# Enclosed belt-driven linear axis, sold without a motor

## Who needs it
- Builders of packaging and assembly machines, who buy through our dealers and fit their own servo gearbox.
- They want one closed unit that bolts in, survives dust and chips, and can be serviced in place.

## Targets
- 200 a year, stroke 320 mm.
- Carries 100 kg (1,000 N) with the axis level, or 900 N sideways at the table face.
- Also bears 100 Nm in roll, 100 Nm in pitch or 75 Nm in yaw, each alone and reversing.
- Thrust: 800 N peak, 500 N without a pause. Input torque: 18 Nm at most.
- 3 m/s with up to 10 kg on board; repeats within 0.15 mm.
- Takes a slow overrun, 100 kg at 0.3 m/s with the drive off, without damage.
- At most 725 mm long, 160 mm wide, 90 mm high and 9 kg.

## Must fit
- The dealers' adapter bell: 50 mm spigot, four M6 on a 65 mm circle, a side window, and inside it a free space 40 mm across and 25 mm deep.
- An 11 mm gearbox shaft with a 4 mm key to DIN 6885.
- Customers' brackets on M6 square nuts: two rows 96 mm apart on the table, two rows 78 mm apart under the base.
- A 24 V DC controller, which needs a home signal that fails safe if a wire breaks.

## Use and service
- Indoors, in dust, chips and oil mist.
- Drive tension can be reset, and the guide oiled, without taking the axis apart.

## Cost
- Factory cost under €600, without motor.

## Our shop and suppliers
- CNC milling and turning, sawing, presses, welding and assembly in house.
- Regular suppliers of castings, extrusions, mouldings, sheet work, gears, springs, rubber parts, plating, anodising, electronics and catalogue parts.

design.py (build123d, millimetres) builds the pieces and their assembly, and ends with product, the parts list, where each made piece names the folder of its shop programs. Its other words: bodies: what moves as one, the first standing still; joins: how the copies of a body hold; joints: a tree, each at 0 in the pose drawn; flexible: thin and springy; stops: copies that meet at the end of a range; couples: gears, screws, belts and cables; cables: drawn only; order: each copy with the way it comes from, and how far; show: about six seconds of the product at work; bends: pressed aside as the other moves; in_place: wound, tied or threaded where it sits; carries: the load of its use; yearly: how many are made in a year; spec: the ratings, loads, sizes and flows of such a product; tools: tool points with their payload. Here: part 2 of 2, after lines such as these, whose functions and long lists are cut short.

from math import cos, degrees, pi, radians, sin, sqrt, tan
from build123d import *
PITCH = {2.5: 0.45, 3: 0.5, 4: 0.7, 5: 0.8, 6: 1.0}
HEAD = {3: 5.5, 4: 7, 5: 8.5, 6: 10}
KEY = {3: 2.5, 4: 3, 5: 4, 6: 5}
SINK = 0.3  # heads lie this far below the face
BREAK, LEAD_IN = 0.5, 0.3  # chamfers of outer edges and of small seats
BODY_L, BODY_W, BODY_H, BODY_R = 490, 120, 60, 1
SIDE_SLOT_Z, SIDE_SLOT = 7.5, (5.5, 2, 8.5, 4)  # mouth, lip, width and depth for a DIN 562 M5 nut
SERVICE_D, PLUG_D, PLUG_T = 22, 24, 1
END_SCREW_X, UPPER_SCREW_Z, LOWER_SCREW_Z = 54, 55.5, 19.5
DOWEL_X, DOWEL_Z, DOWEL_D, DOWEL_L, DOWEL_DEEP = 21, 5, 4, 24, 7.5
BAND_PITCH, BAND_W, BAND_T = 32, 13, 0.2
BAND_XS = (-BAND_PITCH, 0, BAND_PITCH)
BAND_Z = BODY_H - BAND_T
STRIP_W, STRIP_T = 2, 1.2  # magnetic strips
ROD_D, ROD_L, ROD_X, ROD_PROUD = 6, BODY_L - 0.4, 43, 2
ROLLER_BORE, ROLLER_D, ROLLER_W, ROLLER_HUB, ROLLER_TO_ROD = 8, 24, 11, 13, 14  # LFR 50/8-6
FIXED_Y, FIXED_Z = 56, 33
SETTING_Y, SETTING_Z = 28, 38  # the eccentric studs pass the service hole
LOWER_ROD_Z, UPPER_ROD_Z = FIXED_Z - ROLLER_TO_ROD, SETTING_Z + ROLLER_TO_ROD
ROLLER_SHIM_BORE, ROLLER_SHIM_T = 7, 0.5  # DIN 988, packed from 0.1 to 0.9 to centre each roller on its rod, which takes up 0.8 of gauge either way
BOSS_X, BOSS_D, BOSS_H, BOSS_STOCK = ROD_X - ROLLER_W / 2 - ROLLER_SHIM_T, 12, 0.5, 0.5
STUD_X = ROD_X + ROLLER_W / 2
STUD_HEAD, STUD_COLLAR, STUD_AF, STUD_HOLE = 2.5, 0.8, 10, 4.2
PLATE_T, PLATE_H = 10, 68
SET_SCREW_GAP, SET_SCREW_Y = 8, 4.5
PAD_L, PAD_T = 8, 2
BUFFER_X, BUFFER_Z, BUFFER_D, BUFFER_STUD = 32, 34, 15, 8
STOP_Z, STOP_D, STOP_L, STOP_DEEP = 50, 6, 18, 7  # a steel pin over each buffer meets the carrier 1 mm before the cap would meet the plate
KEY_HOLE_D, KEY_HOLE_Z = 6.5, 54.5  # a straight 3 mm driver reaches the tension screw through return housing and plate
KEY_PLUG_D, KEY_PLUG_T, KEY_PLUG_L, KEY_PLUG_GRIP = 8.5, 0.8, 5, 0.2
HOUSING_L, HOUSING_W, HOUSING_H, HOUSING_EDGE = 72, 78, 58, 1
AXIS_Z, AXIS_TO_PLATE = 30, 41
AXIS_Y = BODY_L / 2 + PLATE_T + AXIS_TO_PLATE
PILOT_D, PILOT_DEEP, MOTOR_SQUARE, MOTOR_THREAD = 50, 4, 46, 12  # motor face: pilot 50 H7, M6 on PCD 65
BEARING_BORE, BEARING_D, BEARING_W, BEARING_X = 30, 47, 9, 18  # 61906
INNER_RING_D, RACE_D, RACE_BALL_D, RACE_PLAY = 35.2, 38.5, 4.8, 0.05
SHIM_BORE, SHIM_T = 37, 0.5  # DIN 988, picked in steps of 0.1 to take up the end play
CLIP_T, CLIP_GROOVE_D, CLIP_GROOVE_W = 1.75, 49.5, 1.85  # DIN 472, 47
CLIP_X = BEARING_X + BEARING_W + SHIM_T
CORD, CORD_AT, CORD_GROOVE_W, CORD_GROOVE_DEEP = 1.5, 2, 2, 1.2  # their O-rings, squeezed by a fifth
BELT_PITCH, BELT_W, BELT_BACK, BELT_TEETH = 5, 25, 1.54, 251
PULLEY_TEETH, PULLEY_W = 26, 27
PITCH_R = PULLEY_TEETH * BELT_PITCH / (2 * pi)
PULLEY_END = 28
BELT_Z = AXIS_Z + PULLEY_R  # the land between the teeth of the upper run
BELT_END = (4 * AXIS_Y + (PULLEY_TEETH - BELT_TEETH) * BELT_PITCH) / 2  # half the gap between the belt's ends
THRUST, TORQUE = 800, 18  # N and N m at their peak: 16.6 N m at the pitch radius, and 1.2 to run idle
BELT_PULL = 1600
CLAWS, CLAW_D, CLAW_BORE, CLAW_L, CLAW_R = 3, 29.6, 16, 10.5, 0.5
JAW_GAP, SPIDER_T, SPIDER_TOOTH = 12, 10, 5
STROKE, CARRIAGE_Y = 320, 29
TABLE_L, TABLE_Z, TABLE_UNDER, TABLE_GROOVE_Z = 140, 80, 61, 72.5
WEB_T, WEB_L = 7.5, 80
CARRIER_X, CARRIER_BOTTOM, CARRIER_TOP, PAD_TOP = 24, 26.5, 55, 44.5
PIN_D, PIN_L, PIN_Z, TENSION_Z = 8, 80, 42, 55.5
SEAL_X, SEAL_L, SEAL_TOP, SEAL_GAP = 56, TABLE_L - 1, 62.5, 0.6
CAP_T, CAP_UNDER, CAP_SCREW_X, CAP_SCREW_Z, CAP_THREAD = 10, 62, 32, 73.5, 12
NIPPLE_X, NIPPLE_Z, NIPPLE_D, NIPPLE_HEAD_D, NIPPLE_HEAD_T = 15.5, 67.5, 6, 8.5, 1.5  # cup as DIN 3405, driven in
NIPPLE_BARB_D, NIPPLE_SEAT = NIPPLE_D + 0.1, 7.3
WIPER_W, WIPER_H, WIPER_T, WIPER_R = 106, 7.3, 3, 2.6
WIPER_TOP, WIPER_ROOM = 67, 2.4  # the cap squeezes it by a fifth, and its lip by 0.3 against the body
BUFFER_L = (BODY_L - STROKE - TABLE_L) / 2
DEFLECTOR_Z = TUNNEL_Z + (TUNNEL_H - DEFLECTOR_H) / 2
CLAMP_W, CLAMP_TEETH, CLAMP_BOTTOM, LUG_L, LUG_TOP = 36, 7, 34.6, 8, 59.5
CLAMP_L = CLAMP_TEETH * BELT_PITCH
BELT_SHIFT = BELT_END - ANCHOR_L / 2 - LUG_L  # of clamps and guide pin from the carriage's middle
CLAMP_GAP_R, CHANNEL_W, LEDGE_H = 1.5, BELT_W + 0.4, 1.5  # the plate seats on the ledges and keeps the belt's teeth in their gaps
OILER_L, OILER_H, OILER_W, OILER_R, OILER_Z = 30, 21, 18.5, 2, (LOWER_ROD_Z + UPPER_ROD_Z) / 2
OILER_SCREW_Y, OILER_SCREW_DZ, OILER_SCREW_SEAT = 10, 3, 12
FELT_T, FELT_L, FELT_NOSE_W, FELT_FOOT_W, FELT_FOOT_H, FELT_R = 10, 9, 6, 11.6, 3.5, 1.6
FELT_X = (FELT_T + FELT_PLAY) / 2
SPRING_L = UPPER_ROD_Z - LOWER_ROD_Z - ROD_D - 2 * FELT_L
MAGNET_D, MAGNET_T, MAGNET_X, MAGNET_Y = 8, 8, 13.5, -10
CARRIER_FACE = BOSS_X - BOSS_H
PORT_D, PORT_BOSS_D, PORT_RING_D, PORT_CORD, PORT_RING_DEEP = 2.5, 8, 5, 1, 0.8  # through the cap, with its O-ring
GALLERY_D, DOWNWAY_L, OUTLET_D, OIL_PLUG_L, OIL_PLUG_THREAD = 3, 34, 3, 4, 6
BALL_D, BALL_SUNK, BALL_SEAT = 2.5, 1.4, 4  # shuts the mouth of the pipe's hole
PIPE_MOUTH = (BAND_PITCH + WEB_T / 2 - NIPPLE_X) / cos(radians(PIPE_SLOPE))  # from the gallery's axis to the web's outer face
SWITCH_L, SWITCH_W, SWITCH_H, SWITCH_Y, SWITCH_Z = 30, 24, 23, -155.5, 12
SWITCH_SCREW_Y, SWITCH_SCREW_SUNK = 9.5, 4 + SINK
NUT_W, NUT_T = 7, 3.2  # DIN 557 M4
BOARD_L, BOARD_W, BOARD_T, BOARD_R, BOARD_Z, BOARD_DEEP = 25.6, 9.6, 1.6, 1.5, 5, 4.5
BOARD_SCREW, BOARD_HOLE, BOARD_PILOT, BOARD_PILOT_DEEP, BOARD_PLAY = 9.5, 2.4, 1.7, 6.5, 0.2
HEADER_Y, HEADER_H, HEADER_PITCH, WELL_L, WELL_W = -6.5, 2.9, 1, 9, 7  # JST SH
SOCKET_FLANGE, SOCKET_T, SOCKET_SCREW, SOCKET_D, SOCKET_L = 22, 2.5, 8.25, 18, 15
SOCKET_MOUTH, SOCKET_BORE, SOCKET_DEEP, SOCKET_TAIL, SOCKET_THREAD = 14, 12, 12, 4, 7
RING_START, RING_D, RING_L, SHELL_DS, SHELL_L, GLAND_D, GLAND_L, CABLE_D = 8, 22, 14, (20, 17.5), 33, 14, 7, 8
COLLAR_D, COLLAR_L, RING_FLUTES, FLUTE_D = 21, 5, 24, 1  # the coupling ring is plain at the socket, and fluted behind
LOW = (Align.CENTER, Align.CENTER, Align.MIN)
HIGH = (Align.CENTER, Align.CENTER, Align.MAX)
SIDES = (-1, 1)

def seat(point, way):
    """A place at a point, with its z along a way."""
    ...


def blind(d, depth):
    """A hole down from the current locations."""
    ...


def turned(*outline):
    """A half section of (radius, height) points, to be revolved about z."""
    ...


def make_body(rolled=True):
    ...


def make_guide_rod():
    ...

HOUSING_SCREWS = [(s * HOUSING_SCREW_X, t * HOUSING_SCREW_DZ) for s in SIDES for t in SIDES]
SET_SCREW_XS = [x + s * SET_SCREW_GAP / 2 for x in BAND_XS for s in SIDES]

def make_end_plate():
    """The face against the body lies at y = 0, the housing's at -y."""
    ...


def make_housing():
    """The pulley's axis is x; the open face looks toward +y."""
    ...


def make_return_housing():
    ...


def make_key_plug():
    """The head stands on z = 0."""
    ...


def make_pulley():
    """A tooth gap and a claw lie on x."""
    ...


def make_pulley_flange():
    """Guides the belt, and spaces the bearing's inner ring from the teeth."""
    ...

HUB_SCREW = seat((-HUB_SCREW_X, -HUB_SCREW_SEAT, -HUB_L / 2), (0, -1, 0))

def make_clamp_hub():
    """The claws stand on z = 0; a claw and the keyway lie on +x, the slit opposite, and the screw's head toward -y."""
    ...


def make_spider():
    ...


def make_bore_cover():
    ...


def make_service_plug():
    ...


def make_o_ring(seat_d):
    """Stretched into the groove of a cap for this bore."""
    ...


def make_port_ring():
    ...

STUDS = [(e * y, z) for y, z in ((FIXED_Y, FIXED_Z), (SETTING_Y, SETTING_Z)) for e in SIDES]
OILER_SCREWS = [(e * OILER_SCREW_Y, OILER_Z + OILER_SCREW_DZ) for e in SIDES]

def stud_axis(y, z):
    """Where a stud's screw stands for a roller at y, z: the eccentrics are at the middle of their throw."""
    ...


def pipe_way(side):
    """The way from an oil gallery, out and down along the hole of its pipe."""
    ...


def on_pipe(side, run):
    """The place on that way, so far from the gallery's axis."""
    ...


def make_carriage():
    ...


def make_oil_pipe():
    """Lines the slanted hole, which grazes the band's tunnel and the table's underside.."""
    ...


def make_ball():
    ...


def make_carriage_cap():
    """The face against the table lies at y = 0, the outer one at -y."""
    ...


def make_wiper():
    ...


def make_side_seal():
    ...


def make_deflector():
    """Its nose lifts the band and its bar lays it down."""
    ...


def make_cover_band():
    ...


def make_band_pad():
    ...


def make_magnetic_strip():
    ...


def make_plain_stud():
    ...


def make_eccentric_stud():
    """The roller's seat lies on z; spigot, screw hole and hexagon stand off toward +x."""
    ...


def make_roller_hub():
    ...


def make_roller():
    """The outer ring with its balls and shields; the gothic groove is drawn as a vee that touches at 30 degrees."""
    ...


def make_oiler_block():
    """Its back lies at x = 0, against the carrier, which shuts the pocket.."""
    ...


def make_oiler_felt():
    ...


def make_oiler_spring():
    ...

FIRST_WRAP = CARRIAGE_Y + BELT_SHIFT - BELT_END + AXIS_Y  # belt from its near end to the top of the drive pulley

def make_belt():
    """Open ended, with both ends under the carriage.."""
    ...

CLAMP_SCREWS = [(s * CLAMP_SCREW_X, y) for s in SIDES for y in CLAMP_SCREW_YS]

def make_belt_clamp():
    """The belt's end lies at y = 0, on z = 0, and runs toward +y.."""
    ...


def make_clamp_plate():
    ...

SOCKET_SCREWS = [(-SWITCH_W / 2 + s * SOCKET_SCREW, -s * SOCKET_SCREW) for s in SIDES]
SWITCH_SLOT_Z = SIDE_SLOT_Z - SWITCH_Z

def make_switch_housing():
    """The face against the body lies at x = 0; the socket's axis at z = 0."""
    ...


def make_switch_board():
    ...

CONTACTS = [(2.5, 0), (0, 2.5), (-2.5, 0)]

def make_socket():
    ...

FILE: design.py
def make_plug():
    """Coupling ring, shell and cable gland, from z = 0 up."""
    shell, gland, mouth = RING_L + SHELL_L, RING_L + SHELL_L + GLAND_L, SOCKET_L - RING_START
    with BuildPart() as plug:
        revolve(turned((0, mouth), (SOCKET_D / 2, mouth), (SOCKET_D / 2, 0), (COLLAR_D / 2, 0), (COLLAR_D / 2, COLLAR_L), (RING_D / 2, COLLAR_L + BREAK),
                       (RING_D / 2, RING_L - 0.7), (RING_D / 2 - 0.7, RING_L), (SHELL_DS[0] / 2 - 1, RING_L), (SHELL_DS[0] / 2 - 1, RING_L + 1), (SHELL_DS[0] / 2, RING_L + 1),
                       (SHELL_DS[1] / 2, shell - 0.7), (SHELL_DS[1] / 2 - 0.7, shell), (GLAND_D / 2 - 1, shell), (GLAND_D / 2 - 1, shell + 1.5),
                       (GLAND_D / 2, shell + 1.5), (GLAND_D / 2, gland - 0.7), (GLAND_D / 2 - 0.7, gland), (CABLE_D / 2, gland),
                       (CABLE_D / 2, RING_L + 4), (0, RING_L + 4)), Axis.Z)
        with PolarLocations(RING_D / 2 + FLUTE_D / 5, RING_FLUTES):
            Cylinder(FLUTE_D / 2, RING_L, align=LOW, mode=Mode.SUBTRACT)
    return plug.part


def make_ring(bore, outer, width):
    with BuildPart() as ring:
        Cylinder(outer / 2, width, align=LOW)
        Hole(bore / 2)
    return ring.part


def make_bearing_inner():
    with BuildPart() as ring:
        add(make_ring(BEARING_BORE, INNER_RING_D, BEARING_W))
        with Locations((0, 0, BEARING_W / 2)):
            Torus(RACE_D / 2, RACE_BALL_D / 2 + RACE_PLAY, mode=Mode.SUBTRACT)
    return ring.part


def make_bearing_outer():
    """The outer ring with its seals, and its row of balls as one ring."""
    with BuildPart() as ring:
        Cylinder(BEARING_D / 2, BEARING_W, align=LOW)
        chamfer(ring.edges().filter_by(GeomType.CIRCLE), 0.3)
        Hole(INNER_RING_D / 2 + RACE_PLAY)
        with Locations(seat((0, 0, BEARING_W), (0, 0, 1)), seat((0, 0, 0), (0, 0, -1))):
            blind(42.7, 0.3)
        with Locations((0, 0, BEARING_W / 2)):
            Torus(RACE_D / 2, RACE_BALL_D / 2)
    return ring.part


def make_circlip():
    with BuildPart() as clip:
        with BuildSketch():
            Circle(CLIP_GROOVE_D / 2)
            with Locations((0, 0.9)):
                Circle(CLIP_GROOVE_D / 2 - 3.5, mode=Mode.SUBTRACT)
            lugs = PolarLocations(CLIP_GROOVE_D / 2 - 3.6, 2, start_angle=70, angular_range=40, endpoint=True).locations
            with Locations(lugs):
                Circle(2.8)
                Circle(1.25, mode=Mode.SUBTRACT)
            Rectangle(9, CLIP_GROOVE_D, align=(Align.CENTER, Align.MIN), mode=Mode.SUBTRACT)
        extrude(amount=CLIP_T)
    return clip.part


def make_buffer():
    with BuildPart() as buffer:
        Cylinder(BUFFER_D / 2, BUFFER_L, align=LOW)
        fillet(buffer.edges().sort_by(Axis.Z)[-1], 1)
        Cylinder(2, BUFFER_STUD, align=HIGH)
    return buffer.part


def make_oil_nipple():
    """Its sprung ball, which lets oil pass inward only, is left out."""
    barbs = [point for z in (-0.6, -2, -3.4) for point in ((NIPPLE_D / 2 - 0.15, z), (NIPPLE_BARB_D / 2, z), (NIPPLE_BARB_D / 2, z - 0.8))]
    with BuildPart() as nipple:
        revolve(turned((2.2, NIPPLE_HEAD_T), (NIPPLE_HEAD_D / 2 - 0.3, NIPPLE_HEAD_T), (NIPPLE_HEAD_D / 2, NIPPLE_HEAD_T - 0.3), (NIPPLE_HEAD_D / 2, 0),
                       (NIPPLE_D / 2, 0), *barbs, (NIPPLE_D / 2 - BREAK, -5), (1.2, -5), (1.2, -1), (1.8, -0.5)), Axis.Z)
    return nipple.part


def make_slot_nut():
    with BuildPart() as nut:
        Box(NUT_W, NUT_W, NUT_T, align=HIGH)
        Hole(2)
    return nut.part


def make_screw(d, length, head_d, head_h, top_d, key, edge):
    """The head bears on z = 0; its upper edge narrows to top_d over edge."""
    with BuildPart() as screw:
        revolve(turned((0, -length), (0.38 * d, -length), (d / 2, 0.12 * d - length), (d / 2, 0), (head_d / 2, 0), (head_d / 2, head_h - edge),
                       (top_d / 2, head_h), (0, head_h)), Axis.Z)
        with BuildSketch(Plane.XY.offset(head_h)):
            if key:
                RegularPolygon(key / 2, 6, major_radius=False)
            else:
                Rectangle(0.9 * d, 0.25 * d)
                Rectangle(0.25 * d, 0.9 * d)
        extrude(amount=-0.55 * head_h, mode=Mode.SUBTRACT)
    return screw.part


def make_cap_screw(d, length):
    return make_screw(d, length, HEAD[d], d, 0.9 * HEAD[d], KEY[d], 0.1 * d)


def make_set_screw(d, length):
    with BuildPart() as screw:
        Cylinder(d / 2, length, align=HIGH)
        chamfer(screw.edges().sort_by(Axis.Z)[0], 0.12 * d)
        with BuildSketch():
            RegularPolygon(d / 4, 6, major_radius=False)
        extrude(amount=-2, mode=Mode.SUBTRACT)
    return screw.part


def make_pin(d, length, edge):
    with BuildPart() as pin:
        Cylinder(d / 2, length, align=LOW)
        chamfer(pin.edges().filter_by(GeomType.CIRCLE), edge)
    return pin.part


def across(point, side, angle=0):
    """A place whose z points along side * x, and whose x leans from the top toward -y by an angle."""
    return Plane(point, x_dir=(0, -sin(radians(angle)), cos(radians(angle))), z_dir=(side, 0, 0)).location


# Places. The first of each pair is the drive end, or the coupling's side.
HALF_TURNS = [Rot(0, 0, 0), Rot(0, 0, 180)]
PLATES = [turn * Pos(0, -BODY_L / 2, 0) for turn in HALF_TURNS]
HOUSINGS = [turn * Pos(0, -AXIS_Y, AXIS_Z) for turn in HALF_TURNS]
CARRIAGE = Pos(0, CARRIAGE_Y, 0)
CAPS = [CARRIAGE * turn * Pos(0, -TABLE_L / 2, 0) for turn in HALF_TURNS]
CLAMPS = [CARRIAGE * Pos(0, BELT_SHIFT, 0) * turn * Pos(0, BELT_END, BELT_Z) for turn in reversed(HALF_TURNS)]
OILERS = [CARRIAGE * turn * Pos(CARRIER_FACE, 0, OILER_Z) for turn in reversed(HALF_TURNS)]
SWITCH = Pos(-BODY_W / 2, SWITCH_Y, SWITCH_Z)
SOCKET = SWITCH * Pos(-SWITCH_W / 2, -SWITCH_L / 2, 0) * Rot(90, 0, 0)
BOARD = SWITCH * Plane((-BOARD_DEEP, 0, BOARD_Z), x_dir=(0, 1, 0), z_dir=(1, 0, 0)).location
BORE_SIDES = [(s, e * AXIS_Y) for e in SIDES for s in SIDES]
ROLLERS = [(s, y, z) for s in SIDES for y, z in STUDS]
RODS = [(s, z) for s in SIDES for z in (LOWER_ROD_Z, UPPER_ROD_Z)]
CLAW_GAP = 7  # the tooth gap, counted from the top of the drive pulley, that lines up with a claw
DRIVE_ANGLE = degrees(((BELT_PITCH / 2 - FIRST_WRAP) % BELT_PITCH + CLAW_GAP * BELT_PITCH) / PITCH_R)
RETURN_ANGLE = degrees((BELT_PITCH / 2 - FIRST_WRAP - 2 * AXIS_Y) % BELT_PITCH / PITCH_R)
HUB = across((-PULLEY_END - JAW_GAP, -AXIS_Y, AXIS_Z), 1, DRIVE_ANGLE + 180 / CLAWS)

if __name__ == "__main__":
    rod, strip, band, pad = make_guide_rod(), make_magnetic_strip(), make_cover_band(), make_band_pad()
    plate, pulley, flange, cover = make_end_plate(), make_pulley(), make_pulley_flange(), make_bore_cover()
    inner, outer, shim, clip = make_bearing_inner(), make_bearing_outer(), make_ring(SHIM_BORE, BEARING_D - 0.1, SHIM_T), make_circlip()
    cap, wiper, nipple, seal, deflector = make_carriage_cap(), make_wiper(), make_oil_nipple(), make_side_seal(), make_deflector()
    roller, roller_hub, plain_stud, eccentric_stud = make_roller(), make_roller_hub(), make_plain_stud(), make_eccentric_stud()
    oiler, felt, spring = make_oiler_block(), make_oiler_felt(), make_oiler_spring()
    clamp, clamp_plate, buffer, service_plug = make_belt_clamp(), make_clamp_plate(), make_buffer(), make_service_plug()
    plug_ring, cover_ring = make_o_ring(SERVICE_D), make_o_ring(PILOT_D)
    m4x12, m4x16, m4x20, m4x25 = (make_cap_screw(4, length) for length in (12, 16, 20, 25))
    m5x20, m6x16, dowel, set_screw = make_cap_screw(5, 20), make_cap_screw(6, 16), make_pin(DOWEL_D, DOWEL_L, 0.4), make_set_screw(3, 5)
    roller_shim, stop_pin = make_ring(ROLLER_SHIM_BORE, ROLLER_HUB, ROLLER_SHIM_T), make_pin(STOP_D, STOP_L, 0.6)
    pipe, ball, oil_plug, port_ring = make_oil_pipe(), make_ball(), make_set_screw(4, OIL_PLUG_L), make_port_ring()
    m3x20, pan = make_cap_screw(3, 20), make_screw(2.5, 8, 5, 2.1, 2.8, 0, 1.1)

    assembly = Compound(children=[
        Location() * make_body(),  # Body-1
        *[seat((s * ROD_X, 0, z), (0, 1, 0)) * rod for s, z in RODS],  # Guide rod
        *[Pos(x + s * (BAND_W - STRIP_W + 0.2) / 2, 0, BAND_Z) * strip for x in BAND_XS for s in SIDES],  # Magnetic strip
        *[Pos(x, 0, BAND_Z) * band for x in BAND_XS],  # Cover band
        *[seat((s * BODY_W / 2, 0, SETTING_Z), (s, 0, 0)) * service_plug for s in SIDES],  # Service plug
        *[seat((s * (BODY_W / 2 - CORD_AT), 0, SETTING_Z), (s, 0, 0)) * plug_ring for s in SIDES],  # Plug O-ring
        *[at * plate for at in PLATES],  # End plate
        *[at * seat((s * END_SCREW_X, 4 + SINK - PLATE_T, UPPER_SCREW_Z), (0, -1, 0)) * m4x20 for at in PLATES for s in SIDES],  # Upper plate screw
        *[at * seat((s * END_SCREW_X, 5 + SINK - PLATE_T, LOWER_SCREW_Z), (0, -1, 0)) * m5x20 for at in PLATES for s in SIDES],  # Lower plate screw
        *[at * seat((s * DOWEL_X, -(DOWEL_L + PLATE_T) / 2, DOWEL_Z), (0, 1, 0)) * dowel for at in PLATES for s in SIDES],  # Dowel
        *[at * seat((s * BUFFER_X, 0, BUFFER_Z), (0, 1, 0)) * buffer for at in PLATES for s in SIDES],  # Buffer
        *[at * seat((s * BUFFER_X, -STOP_DEEP, STOP_Z), (0, 1, 0)) * stop_pin for at in PLATES for s in SIDES],  # Stop pin
        *[at * Pos(x, -SET_SCREW_Y, BODY_H) * pad for at in PLATES for x in BAND_XS],  # Band pad
        *[at * Pos(x, -SET_SCREW_Y, BODY_H + PAD_T + 5) * set_screw for at in PLATES for x in SET_SCREW_XS],  # Band screw
        HOUSINGS[0] * make_housing(),  # Pulley housing-1
        HOUSINGS[1] * make_return_housing(),  # Return housing-1
        PLATES[1] * seat((0, -PLATE_T - HOUSING_L, KEY_HOLE_Z), (0, -1, 0)) * make_key_plug(),  # Key plug-1
        *[at * seat((x, -6 - SINK, AXIS_Z + dz), (0, 1, 0)) * m6x16 for at in PLATES for x, dz in HOUSING_SCREWS],  # Housing screw
        across((0, -AXIS_Y, AXIS_Z), -1, DRIVE_ANGLE) * pulley,  # Pulley-1
        across((0, AXIS_Y, AXIS_Z), 1, RETURN_ANGLE) * pulley,  # Pulley-2
        *[across((s * PULLEY_W / 2, y, AXIS_Z), s) * flange for s, y in BORE_SIDES],  # Pulley flange
        *[across((s * BEARING_X, y, AXIS_Z), s) * inner for s, y in BORE_SIDES],  # Bearing inner ring
        *[across((s * BEARING_X, y, AXIS_Z), s) * outer for s, y in BORE_SIDES],  # Bearing outer ring
        *[across((s * (CLIP_X - SHIM_T), y, AXIS_Z), s) * shim for s, y in BORE_SIDES],  # Shim
        *[across((s * CLIP_X, y, AXIS_Z), s) * clip for s, y in BORE_SIDES],  # Circlip
        *[across((s * HOUSING_W / 2, y, AXIS_Z), s) * cover for s, y in BORE_SIDES[1:]],  # Bore cover
        *[across((s * (HOUSING_W / 2 - CORD_AT), y, AXIS_Z), s) * cover_ring for s, y in BORE_SIDES[1:]],  # Cover O-ring
        HUB * Pos(0, 0, JAW_GAP / 2) * make_spider(),  # Spider-1
        HUB * make_clamp_hub(),  # Clamp hub-1
        HUB * HUB_SCREW * m4x12,  # Hub screw-1
        Pos(0, 0, AXIS_Z) * make_belt(),  # Belt-1
        CARRIAGE * make_carriage(),  # Carriage-1
        *[CARRIAGE * across((s * ROD_X, y, z), s) * roller for s, y, z in ROLLERS],  # Roller
        *[CARRIAGE * across((s * ROD_X, y, z), s) * roller_hub for s, y, z in ROLLERS],  # Roller inner ring
        *[CARRIAGE * across((s * BOSS_X, *stud_axis(y, z)), s) * roller_shim for s, y, z in ROLLERS],  # Roller shim
        *[CARRIAGE * across((s * STUD_X, y, z), s) * plain_stud for s, y, z in ROLLERS if z == FIXED_Z],  # Plain stud
        *[CARRIAGE * across((s * STUD_X, y, z), s, -90 * y / SETTING_Y) * eccentric_stud for s, y, z in ROLLERS if z == SETTING_Z],  # Eccentric stud
        *[CARRIAGE * across((s * (STUD_X + STUD_HEAD), *stud_axis(y, z)), s) * m4x25 for s, y, z in ROLLERS],  # Stud screw
        *[at * oiler for at in OILERS],  # Oiler block
        *[at * seat((OILER_SCREW_SEAT, y, OILER_SCREW_DZ), (1, 0, 0)) * m4x20 for at in OILERS for y, _ in OILER_SCREWS],  # Oiler screw
        *[at * Rot(turn, 0, 0) * Pos(FELT_X - FELT_T / 2, 0, SPRING_L / 2) * Plane.YZ.location * felt for at in OILERS for turn in (180, 0)],  # Oiler felt
        *[at * Pos(FELT_X, 0, -SPRING_L / 2) * spring for at in OILERS],  # Oiler spring
        *[CARRIAGE * on_pipe(s, GALLERY_D / 2) * pipe for s in SIDES],  # Oil pipe
        *[CARRIAGE * on_pipe(s, PIPE_MOUTH - BALL_SUNK) * ball for s in SIDES],  # Sealing ball
        *[CARRIAGE * seat((s * BAND_PITCH, 0, CARRIER_BOTTOM), (0, 0, -1)) * oil_plug for s in SIDES],  # Oil plug
        OILERS[0] * Pos(MAGNET_X, MAGNET_Y, -OILER_H / 2) * make_pin(MAGNET_D, MAGNET_T, 0.2),  # Switch magnet-1
        CARRIAGE * seat((0, BELT_SHIFT - PIN_L / 2, PIN_Z), (0, 1, 0)) * make_pin(PIN_D, PIN_L, 0.8),  # Clamp guide pin-1
        *[at * clamp for at in CLAMPS],  # Belt clamp
        *[at * Pos(0, 0, LEDGE_H) * clamp_plate for at in CLAMPS],  # Clamp plate
        *[at * seat((x, y, CLAMP_BOTTOM - BELT_Z), (0, 0, -1)) * m3x20 for at in CLAMPS for x, y in CLAMP_SCREWS],  # Clamp screw
        *[at * seat((0, 0, TENSION_Z - BELT_Z), (0, 1, 0)) * m4x25 for at in CLAMPS],  # Tension screw
        *[CARRIAGE * turn * Pos(x, WEB_L / 2, DEFLECTOR_Z) * deflector for turn in reversed(HALF_TURNS) for x in BAND_XS],  # Deflector
        *[CARRIAGE * Pos(s * SEAL_X, 0, SEAL_TOP) * seal for s in SIDES],  # Side seal
        *[at * cap for at in CAPS],  # Carriage cap
        *[at * Pos(0, 0, WIPER_TOP - WIPER_H) * Rot(90, 0, 0) * wiper for at in CAPS],  # Wiper
        *[at * seat((s * CAP_SCREW_X, 4 + SINK - CAP_T, CAP_SCREW_Z), (0, -1, 0)) * m4x16 for at in CAPS for s in SIDES],  # Cap screw
        *[at * seat((s * NIPPLE_X, NIPPLE_HEAD_T + SINK - CAP_T, NIPPLE_Z), (0, -1, 0)) * nipple for at in CAPS for s in SIDES],  # Oil nipple
        *[at * seat((s * NIPPLE_X, -PORT_RING_DEEP / 2, NIPPLE_Z), (0, 1, 0)) * port_ring for at in CAPS for s in SIDES],  # Port O-ring
        SWITCH * make_switch_housing(),  # Switch housing-1
        SWITCH * across((SIDE_SLOT[1], SWITCH_SCREW_Y, SWITCH_SLOT_Z), -1) * make_slot_nut(),  # Slot nut-1
        SWITCH * seat((SWITCH_SCREW_SUNK - SWITCH_W, SWITCH_SCREW_Y, SWITCH_SLOT_Z), (-1, 0, 0)) * m4x25,  # Switch screw-1
        BOARD * make_switch_board(),  # Switch board-1
        BOARD * Pos(BOARD_SCREW, 0, BOARD_T) * make_screw(2.2, 6.5, 4.2, 1.8, 2.8, 0, 0.8),  # Board screw-1
        SOCKET * make_socket(),  # Socket-1
        *[SOCKET * Pos(x + SWITCH_W / 2, z, SOCKET_T) * pan for x, z in SOCKET_SCREWS],  # Socket screw
        SOCKET * Pos(0, 0, RING_START) * make_plug(),  # Plug-1
    ])


def copies(name, first, last=None):
    """Copies first to last of a piece, or its first so many."""
    return [f"{name}-{k}" for k in (range(first, last + 1) if last else range(1, first + 1))]


def made(folder, material, finish, **more):
    return {"folder": folder, "material": material, "finish": finish, **more}


def thread(male, d, pitch, start, end):
    return [{"male": male, "d": d, "pitch": pitch, "from": [0, 0, start], "to": [0, 0, end]}]


def put(names, way, travel):
    return {"put": [names] if isinstance(names, str) else names, "from": list(way), "travel": travel}


def end_steps(n):
    """An end is built on the bench: n is 1 at the drive and 2 at the return. The bearings are pressed on by their inner rings, up to the flanges;
    the pulley then slides into the housing with both, up to the first circlip."""
    inward, out, first = (0, 3 - 2 * n, 0), (0, 2 * n - 3, 0), 2 * n - 1
    bearing = lambda k, s: [put(f"Pulley flange-{k}", (s, 0, 0), 30), put([f"Bearing inner ring-{k}", f"Bearing outer ring-{k}"], (s, 0, 0), 25)]
    return [{"group": f"pulley {n}", "steps": [{"put": [f"Pulley-{n}"]}, *bearing(first, -1), *bearing(first + 1, 1)]},
            {"group": f"housing {n}", "steps": [
                {"put": [HOUSING_NAMES[n - 1]]}, put(f"Circlip-{first}", (-1, 0, 0), 15), put(f"Shim-{first}", (1, 0, 0), 70), put(f"@pulley {n}", (1, 0, 0), 80),
                put(f"Shim-{first + 1}", (1, 0, 0), 15), put(f"Circlip-{first + 1}", (1, 0, 0), 15)]},
            {"group": f"end {n}", "steps": [
                {"put": [f"End plate-{n}"]}, put(copies("Dowel", first, first + 1) + copies("Stop pin", first, first + 1), inward, 20), put(f"@housing {n}", out, 12),
                put(copies("Housing screw", 4 * n - 3, 4 * n), inward, 25), put(copies("Buffer", first, first + 1), inward, 12)]}]


def guide_steps(n):
    """Oil way, rollers and oiler of one side: n is 1 on the coupling's side and 2 opposite."""
    side, first = 2 * n - 3, 2 * n - 1
    out, back = (side, 0, 0), (-side, 0, 0)
    return [put(f"Oil pipe-{n}", pipe_way(side), 24), put(f"Sealing ball-{n}", pipe_way(side), 5), put(f"Oil plug-{n}", (0, 0, -1), 6),
            put(copies("Roller shim", 4 * n - 3, 4 * n), out, 25),
            *[put([f"Roller-{k}", f"Roller inner ring-{k}"], out, 25) for k in range(4 * n - 3, 4 * n + 1)],
            put(copies("Plain stud", first, first + 1) + copies("Eccentric stud", first, first + 1), out, 28),
            put(copies("Stud screw", 4 * n - 3, 4 * n), out, 35),
            {"group": f"oiler {n}", "steps": [{"put": [f"Oiler block-{n}"]}, *[put("Switch magnet-1", (0, 0, -1), 8)] * (n == 1),
                                              put(copies("Oiler felt", first, first + 1), back, 12), put(f"Oiler spring-{n}", back, 12)]},
            put(f"@oiler {n}", out, 25), put(copies("Oiler screw", first, first + 1), out, 32)]


def clamp_steps(n):
    """A clamp is closed on the belt's end in front of the body, pushed along the belt chamber onto the guide pin, and drawn in by its screw."""
    out = (0, 2 * n - 3, 0)
    return [{"group": f"clamp {n}", "steps": [
                {"put": [f"Belt clamp-{n}"]}, put(f"Tension screw-{n}", out, 55), put(f"Clamp plate-{n}", (0, 0, 1), 12), put(copies("Clamp screw", 4 * n - 3, 4 * n), (0, 0, -1), 25)]},
            put(f"@clamp {n}", out, 280)]


def plate_steps(n):
    out, first = (0, 2 * n - 3, 0), 2 * n - 1
    return [put(f"@end {n}", out, 85), put(copies("Upper plate screw", first, first + 1) + copies("Lower plate screw", first, first + 1), out, 28)]


def cap_steps(n):
    inward, out, first = (0, 3 - 2 * n, 0), (0, 2 * n - 3, 0), 2 * n - 1
    return [{"group": f"cap {n}", "steps": [
                {"put": [f"Carriage cap-{n}"]}, put(copies("Oil nipple", first, first + 1), out, 10), put(copies("Port O-ring", first, first + 1), inward, 4), put(f"Wiper-{n}", inward, 6)]},
            put(f"@cap {n}", out, 15), put(copies("Cap screw", first, first + 1), out, 22),
            put(copies("Band pad", 3 * n - 2, 3 * n), inward, 12), put(copies("Band screw", 6 * n - 5, 6 * n), (0, 0, 1), 8)]


def blanking_steps(cap, ring, side):
    return [{"group": cap.lower(), "steps": [{"put": [cap]}, put(ring, (-side, 0, 0), 6)]}, put(f"@{cap.lower()}", (side, 0, 0), 6)]


def world(place, *point):
    return [round(v, 2) for v in (place * Pos(*point)).position]


SILVER, BLACK, PLASTIC = "#c4c1bc anodised aluminium", "#2f272c anodised aluminium", "#2e282b plastic"
BEARING, ROLLER = "deep-groove ball bearing 61906-2RS, 30 x 47 x 9", "track roller bearing LFR 50/8-6-2Z, 8 x 24 x 11"
HOUSING_NAMES = ("Pulley housing-1", "Return housing-1")
RANGE = [-STROKE / 2 - CARRIAGE_Y, STROKE / 2 - CARRIAGE_Y]
MM_PER_DEGREE = PULLEY_TEETH * BELT_PITCH / 360

product = {
    "name": "Enclosed toothed-belt linear axis 120, stroke 320",
    "yearly": 200,
    "pieces": {
        "Body": made("body", "aluminium 6063-T6", SILVER, set=True),
        "Guide rod": made("guide_rod", "hardened shaft steel", "steel"),
        "End plate": made("end_plate", "aluminium 6061-T6", BLACK),
        "Band pad": made("band_pad", "stainless steel 304", "stainless steel"),
        "Pulley housing": made("pulley_housing", "aluminium 6061-T6", BLACK),
        "Return housing": made("return_housing", "aluminium 6061-T6", BLACK),
        "Pulley": made("pulley", "aluminium 6061-T6", BLACK),
        "Pulley flange": made("pulley_flange", "aluminium 6061-T6", "aluminium"),
        "Bore cover": made("bore_cover", "acetal (POM)", PLASTIC),
        "Service plug": made("service_plug", "acetal (POM)", PLASTIC),
        "Clamp hub": made("clamp_hub", "aluminium 7075-T6", "aluminium"),
        "Carriage": made("carriage", "aluminium 6061-T6", SILVER),
        "Plain stud": made("plain_stud", "alloy steel 42CrMo4", "blackened steel"),
        "Eccentric stud": made("eccentric_stud", "alloy steel 42CrMo4", "blackened steel"),
        "Oiler block": made("oiler_block", "aluminium 6061-T6", "aluminium"),
        "Oiler felt": made("oiler_felt", "felt", "white felt"),
        "Oil pipe": made("oil_pipe", "brass C260", "brass"),
        "Oiler spring": made("oiler_spring", "stainless steel 304", "stainless steel"),
        "Belt clamp": made("belt_clamp", "aluminium 7075-T6", "aluminium"),
        "Clamp plate": made("clamp_plate", "stainless steel 304", "stainless steel"),
        "Deflector": made("deflector", "PA6", "#e6e2d3 plastic"),
        "Side seal": made("side_seal", "HDPE", "black plastic"),
        "Carriage cap": made("carriage_cap", "acetal (POM)", PLASTIC),
        "Wiper": made("wiper", "felt", "black felt"),
        "Switch housing": made("switch_housing", "acetal (POM)", PLASTIC),
        "Switch board": made("switch_board", "FR4", "green"),
        "Cover band": {"bought": "stainless cover band 13 x 0.2, magnetic spring strip, cut to length", "material": "stainless steel 420", "finish": "#77706a stainless steel", "flexible": True, "grams": 10},
        "Magnetic strip": {"bought": "self-adhesive magnetic strip 2 x 1.2, cut to length", "material": "rubber", "finish": "black rubber", "grams": 4},
        "Belt": {"bought": "toothed belt HTD 5M-25, polyurethane with steel cords, open ended, 251 teeth", "material": "TPU", "finish": "black rubber", "grams": 125},
        "Bearing inner ring": {"bought": BEARING, "material": "bearing steel 100Cr6", "finish": "steel", "grams": 17},
        "Bearing outer ring": {"bought": BEARING, "material": "bearing steel 100Cr6", "finish": "steel", "grams": 32},
        "Roller": {"bought": ROLLER, "material": "bearing steel 100Cr6", "finish": "steel", "grams": 19},
        "Roller inner ring": {"bought": ROLLER, "material": "bearing steel 100Cr6", "finish": "steel", "grams": 6},
        "Shim": {"bought": "shim ring DIN 988 37 x 47 x 0.5", "material": "spring steel", "finish": "steel", "grams": 2.5},
        "Roller shim": {"bought": "shim ring DIN 988 7 x 13 x 0.5", "material": "spring steel", "finish": "steel", "grams": 0.4},
        "Circlip": {"bought": "circlip DIN 472 47 x 1.75", "material": "spring steel", "finish": "blackened steel", "flexible": True, "grams": 7},
        "Spider": {"bought": "jaw coupling spider 30 mm, 6 teeth, polyurethane 98 Shore A", "material": "TPU", "finish": "#c8283c plastic", "grams": 5},
        "Buffer": {"bought": "polyurethane buffer 15 x 15 with a stud M4 x 8, 95 Shore A", "material": "TPU", "finish": "black rubber", "grams": 6, "threads": thread(True, 4, PITCH[4], 0, -BUFFER_STUD)},
        "Key plug": {"bought": "push-in sealing plug for a 6.5 hole", "material": "LDPE", "finish": PLASTIC, "grams": 0.1},
        "Oil nipple": {"bought": "cup oil nipple as DIN 3405 with ball valve, barbed drive-in shank 6", "material": "mild steel S235", "finish": "zinc steel", "grams": 1.2},
        "Slot nut": {"bought": "square nut DIN 557 M4, 7 x 7 x 3.2", "material": "mild steel S235", "finish": "zinc steel", "grams": 1, "threads": thread(False, 4, PITCH[4], 0, -NUT_T)},
        "Socket": {"bought": "flange socket M18, 3 poles, 250 V 5 A", "material": "PA6-GF30", "finish": PLASTIC, "grams": 8, "threads": thread(True, SOCKET_D, 1, SOCKET_L, RING_START - 2)},
        "Plug": {"bought": "cable plug M18, 3 poles, 250 V 5 A, with cable gland", "material": "PA6-GF30", "finish": PLASTIC, "grams": 20, "threads": thread(False, SOCKET_D, 1, 0, SOCKET_L - RING_START)},
        "Plug O-ring": {"bought": f"ORING {SERVICE_D - 2 * CORD:g}x{CORD}", "material": "rubber NBR"},
        "Cover O-ring": {"bought": f"ORING {PILOT_D - 2 * CORD:g}x{CORD}", "material": "rubber NBR"},

        "Port O-ring": {"bought": f"ORING {PORT_RING_D - 2 * PORT_CORD}x{PORT_CORD}", "material": "rubber NBR"},
        "Sealing ball": {"bought": f"BALL {BALL_D}"},
        "Stop pin": {"bought": f"ISO2338 {STOP_D}x{STOP_L}"},
        "Switch magnet": {"bought": f"MAGNET {MAGNET_D}x{MAGNET_T}"},
        "Dowel": {"bought": f"ISO2338 {DOWEL_D}x{DOWEL_L}"},
        "Clamp guide pin": {"bought": f"ISO2338 {PIN_D}x{PIN_L}"},
        # Buffers and the screws on the carriage go in with medium thread locker
        **{name: {"bought": size, "finish": "zinc steel"} for name, size in (
            ("Upper plate screw", "ISO4762 M4x20"), ("Lower plate screw", "ISO4762 M5x20"), ("Housing screw", "ISO4762 M6x16"), ("Band screw", "ISO4026 M3x5"),
            ("Hub screw", "ISO4762 M4x12"), ("Stud screw", "ISO4762 M4x25"), ("Oiler screw", "ISO4762 M4x20"), ("Clamp screw", "ISO4762 M3x20"),
            ("Tension screw", "ISO4762 M4x25"), ("Cap screw", "ISO4762 M4x16"), ("Switch screw", "ISO4762 M4x25"), ("Socket screw", "ISO7045 M2.5x8"),
            ("Board screw", "TAPPING 2.2x6.5"), ("Oil plug", f"ISO4026 M4x{OIL_PLUG_L}"))},
    },
    "bodies": {
        "frame": ["Body-1"],
        "carriage": ["Carriage-1", "Switch magnet-1", "Clamp guide pin-1"] + [copy for name, count in (
            ("Roller inner ring", 8), ("Plain stud", 4), ("Eccentric stud", 4), ("Stud screw", 8), ("Oiler block", 2), ("Oiler screw", 4), ("Oiler felt", 4),
            ("Oiler spring", 2), ("Belt clamp", 2), ("Clamp plate", 2), ("Clamp screw", 8), ("Tension screw", 2), ("Deflector", 6), ("Side seal", 2),
            ("Carriage cap", 2), ("Wiper", 2), ("Cap screw", 4), ("Oil nipple", 4), ("Port O-ring", 4), ("Oil pipe", 2), ("Sealing ball", 2), ("Oil plug", 2),
            ("Roller shim", 8)) for copy in copies(name, count)],
        "drive pulley": ["Pulley-1", "Spider-1", "Clamp hub-1", "Hub screw-1", *copies("Pulley flange", 2), *copies("Bearing inner ring", 2)],
        "return pulley": ["Pulley-2", *copies("Pulley flange", 3, 4), *copies("Bearing inner ring", 3, 4)],
        **{f"roller {k}": [f"Roller-{k}"] for k in range(1, 9)},
    },
    "joins": [
        *[[rod, "Body-1", "crimp"] for rod in copies("Guide rod", 4)],  # the seats' lips are rolled onto the rods
        *[[strip, "Body-1", "glue"] for strip in copies("Magnetic strip", 6)],
        # Plugs and covers hold by the friction of their squeezed O-rings, and are prised out by hand
        *[[f"Plug O-ring-{k}", other, "press"] for k in (1, 2) for other in (f"Service plug-{k}", "Body-1")],
        *[[f"Cover O-ring-{k}", other, "press"] for k in (1, 2, 3) for other in (f"Bore cover-{k}", HOUSING_NAMES[k // 2])],
        ["Key plug-1", "Return housing-1", "press"],
        *[[f"{pin}-{k}", f"End plate-{(k + 1) // 2}", "press"] for pin in ("Dowel", "Stop pin") for k in range(1, 5)],
        *[[f"Bearing inner ring-{k}", f"Pulley-{(k + 1) // 2}", "press"] for k in range(1, 5)],
        *[[f"{piece}-{k}", "Carriage-1", how] for piece, how in (("Oil pipe", "glue"), ("Sealing ball", "press")) for k in (1, 2)],
        *[[f"Oil nipple-{k}", f"Carriage cap-{(k + 1) // 2}", "press"] for k in range(1, 5)],
        ["Spider-1", "Pulley-1", "press"], ["Spider-1", "Clamp hub-1", "press"],  # its crowned teeth are preloaded between the claws, and are drawn as fitted
        *[[screw, "Carriage-1", "glue"] for screw in copies("Tension screw", 2)],  # a locking patch to DIN 267-28, which lets them be reset
        ["Clamp guide pin-1", "Carriage-1", "press"], ["Switch magnet-1", "Oiler block-1", "glue"],
    ],
    "joints": [
        {"name": "travel", "type": "slide", "on": "frame", "moves": "carriage", "at": [0, CARRIAGE_Y, TABLE_Z], "axis": [0, 1, 0], "range": RANGE},
        {"name": "input", "type": "hinge", "on": "frame", "moves": "drive pulley", "at": [0, -AXIS_Y, AXIS_Z], "axis": [-1, 0, 0], "range": [end / MM_PER_DEGREE for end in RANGE]},
        {"name": "return", "type": "hinge", "on": "frame", "moves": "return pulley", "at": [0, AXIS_Y, AXIS_Z], "axis": [-1, 0, 0]},
        *[{"name": f"roll {k}", "type": "hinge", "on": "carriage", "moves": f"roller {k}", "at": [s * ROD_X, CARRIAGE_Y + y, z], "axis": [1, 0, 0]} for k, (s, y, z) in enumerate(ROLLERS, 1)],
    ],
    "stops": [{"joint": "travel", "at": RANGE[0], "between": ["Carriage-1", "Buffer-1"]}, {"joint": "travel", "at": RANGE[1], "between": ["Carriage-1", "Buffer-3"]}],
    "couples": [
        {"follows": "travel", "drive": "input", "ratio": MM_PER_DEGREE, "between": ["Belt clamp-1", "Pulley-1"], "belt": "Belt-1"},
        {"follows": "return", "drive": "travel", "ratio": 1 / MM_PER_DEGREE, "between": ["Pulley-2", "Belt clamp-2"], "belt": "Belt-1"},
        *[{"follows": f"roll {k}", "drive": "travel", "between": [f"Roller-{k}", f"Guide rod-{RODS.index((s, LOWER_ROD_Z if z == FIXED_Z else UPPER_ROD_Z)) + 1}"], "friction": True}
          for k, (s, y, z) in enumerate(ROLLERS, 1)],
    ],
    # Only deflectors and wipers touch the bands; carriage and caps pass where the bands then lie lifted or flat
    "bends": [[f"Cover band-{k}", other] for k in (1, 2, 3)
              for other in ("Carriage-1", f"Deflector-{4 - k}", f"Deflector-{3 + k}", *copies("Carriage cap", 2), *copies("Wiper", 2))],
    # One rail: 24 V DC, 200 mA at most, from the customer's controller through plug and socket. Three leads run from the socket's tails to the
    # board's keyed header: brown +24 V, black the PNP output (100 mA, proof against shorts and coils, open over the last 10 mm toward the drive), blue 0 V. The axis has no motor of its own.
    # The leads end in a crimp housing, and 30 mm of slack lie folded behind the socket
    "cables": [{"d": 0.8, "finish": f"{colour} plastic", "through": [
        ["frame", world(BOARD, HEADER_Y + k * HEADER_PITCH, 0, -HEADER_H), [-1, 0, 0]], ["frame", world(SOCKET, *contact, -SOCKET_TAIL), [0, -1, 0]]]}
        for k, contact, colour in zip((-1, 0, 1), CONTACTS, ("brown", "black", "blue"))],
    "tools": [{"on": "Carriage-1", "at": [0, CARRIAGE_Y, TABLE_Z], "payload_kg": 100}],  # with the axis level
    "carries": [{"on": ["Carriage-1"], "newtons": 1000}],
    "order": [
        {"put": ["Body-1"]},
        put(copies("Guide rod", 4), (0, 1, 0), BODY_L + 5),  # a rolling mandrel, drawn through each chamber, closes the lips; then the gauge is measured for the shims
        put(copies("Magnetic strip", 6), (0, 0, 1), 5),
        {"group": "carriage", "steps": [
            {"put": ["Carriage-1"]}, put("Clamp guide pin-1", (0, 1, 0), 115), *guide_steps(1), *guide_steps(2), put(copies("Side seal", 2), (0, 1, 0), TABLE_L + 5)]},
        put("@carriage", (0, 1, 0), 300),  # then each eccentric is brought to the service hole, set with a box spanner and locked through it
        put("Slot nut-1", (0, -1, 0), 110),
        *end_steps(1), *end_steps(2),
        # The open belt is pushed through the body and into both ends, which still lie before it; each pulley is turned, and its teeth draw the belt round and out again
        {"put": ["Belt-1"], "in_place": "threaded"},
        *clamp_steps(1), *plate_steps(1), *clamp_steps(2), *plate_steps(2),
        put("Key plug-1", (0, 1, 0), 8),  # after the far screw has tensioned the belt through this hole, with the carriage at the return end; it is reset the same way
        put(copies("Deflector", 3), (0, -1, 0), 35), put(copies("Deflector", 4, 6), (0, 1, 0), 35),
        {"put": copies("Cover band", 3), "in_place": "threaded"},
        *cap_steps(1), *cap_steps(2),
        *[step for n, s in enumerate(SIDES, 1) for step in blanking_steps(f"Service plug-{n}", f"Plug O-ring-{n}", s)],
        *[step for n, (s, _) in enumerate(BORE_SIDES[1:], 1) for step in blanking_steps(f"Bore cover-{n}", f"Cover O-ring-{n}", s)],
        put("Spider-1", (-1, 0, 0), 15),
        {"group": "hub", "steps": [{"put": ["Clamp hub-1"]}, put("Hub screw-1", world(Location((0, 0, 0), HUB.orientation), 0, -1, 0), 25)]},
        put("@hub", (-1, 0, 0), 15),
        {"group": "switch", "steps": [
            {"put": ["Switch housing-1"]}, put("Socket-1", (0, -1, 0), 8), put(copies("Socket screw", 2), (0, -1, 0), 12),
            put("Switch board-1", (1, 0, 0), 10), put("Board screw-1", (1, 0, 0), 12), put("Plug-1", (0, -1, 0), 10)]},
        put("@switch", (0, -1, 0), 120), put("Switch screw-1", (-1, 0, 0), 32),
    ],
    "show": [{"move": {"input": round(y / MM_PER_DEGREE)}, "seconds": t} for y, t in ((RANGE[1] - 5, 1.2), (RANGE[0] + 5, 2), (RANGE[1] - 60, 1.6), (0, 1.2))],
    "spec": {"size": [BODY_W + SWITCH_W + PLUG_T, 2 * (BODY_L / 2 + PLATE_T + HOUSING_L) + KEY_PLUG_T, TABLE_Z], "grams": 7800, "volts": 24,
             "mates": [["Pulley housing-1", "PCD 65"]],
             "work": [{"drive": "input", "by": "motor", "out": "travel", "travel": STROKE, "newtons": THRUST, "rated": 1000 * TORQUE}],  # the customer's motor, at its peak
             "loads": [{"on": "Carriage-1", "newtons": 900, "way": [1, 0, 0], "at": [0, CARRIAGE_Y, TABLE_Z]}, {"joint": "input", "newton_metres": TORQUE},
                       {"on": "Belt clamp-2", "newtons": BELT_PULL, "way": [0, 1, 0], "at": world(CLAMPS[1], 0, CLAMP_L / 2, 0)}]},
}
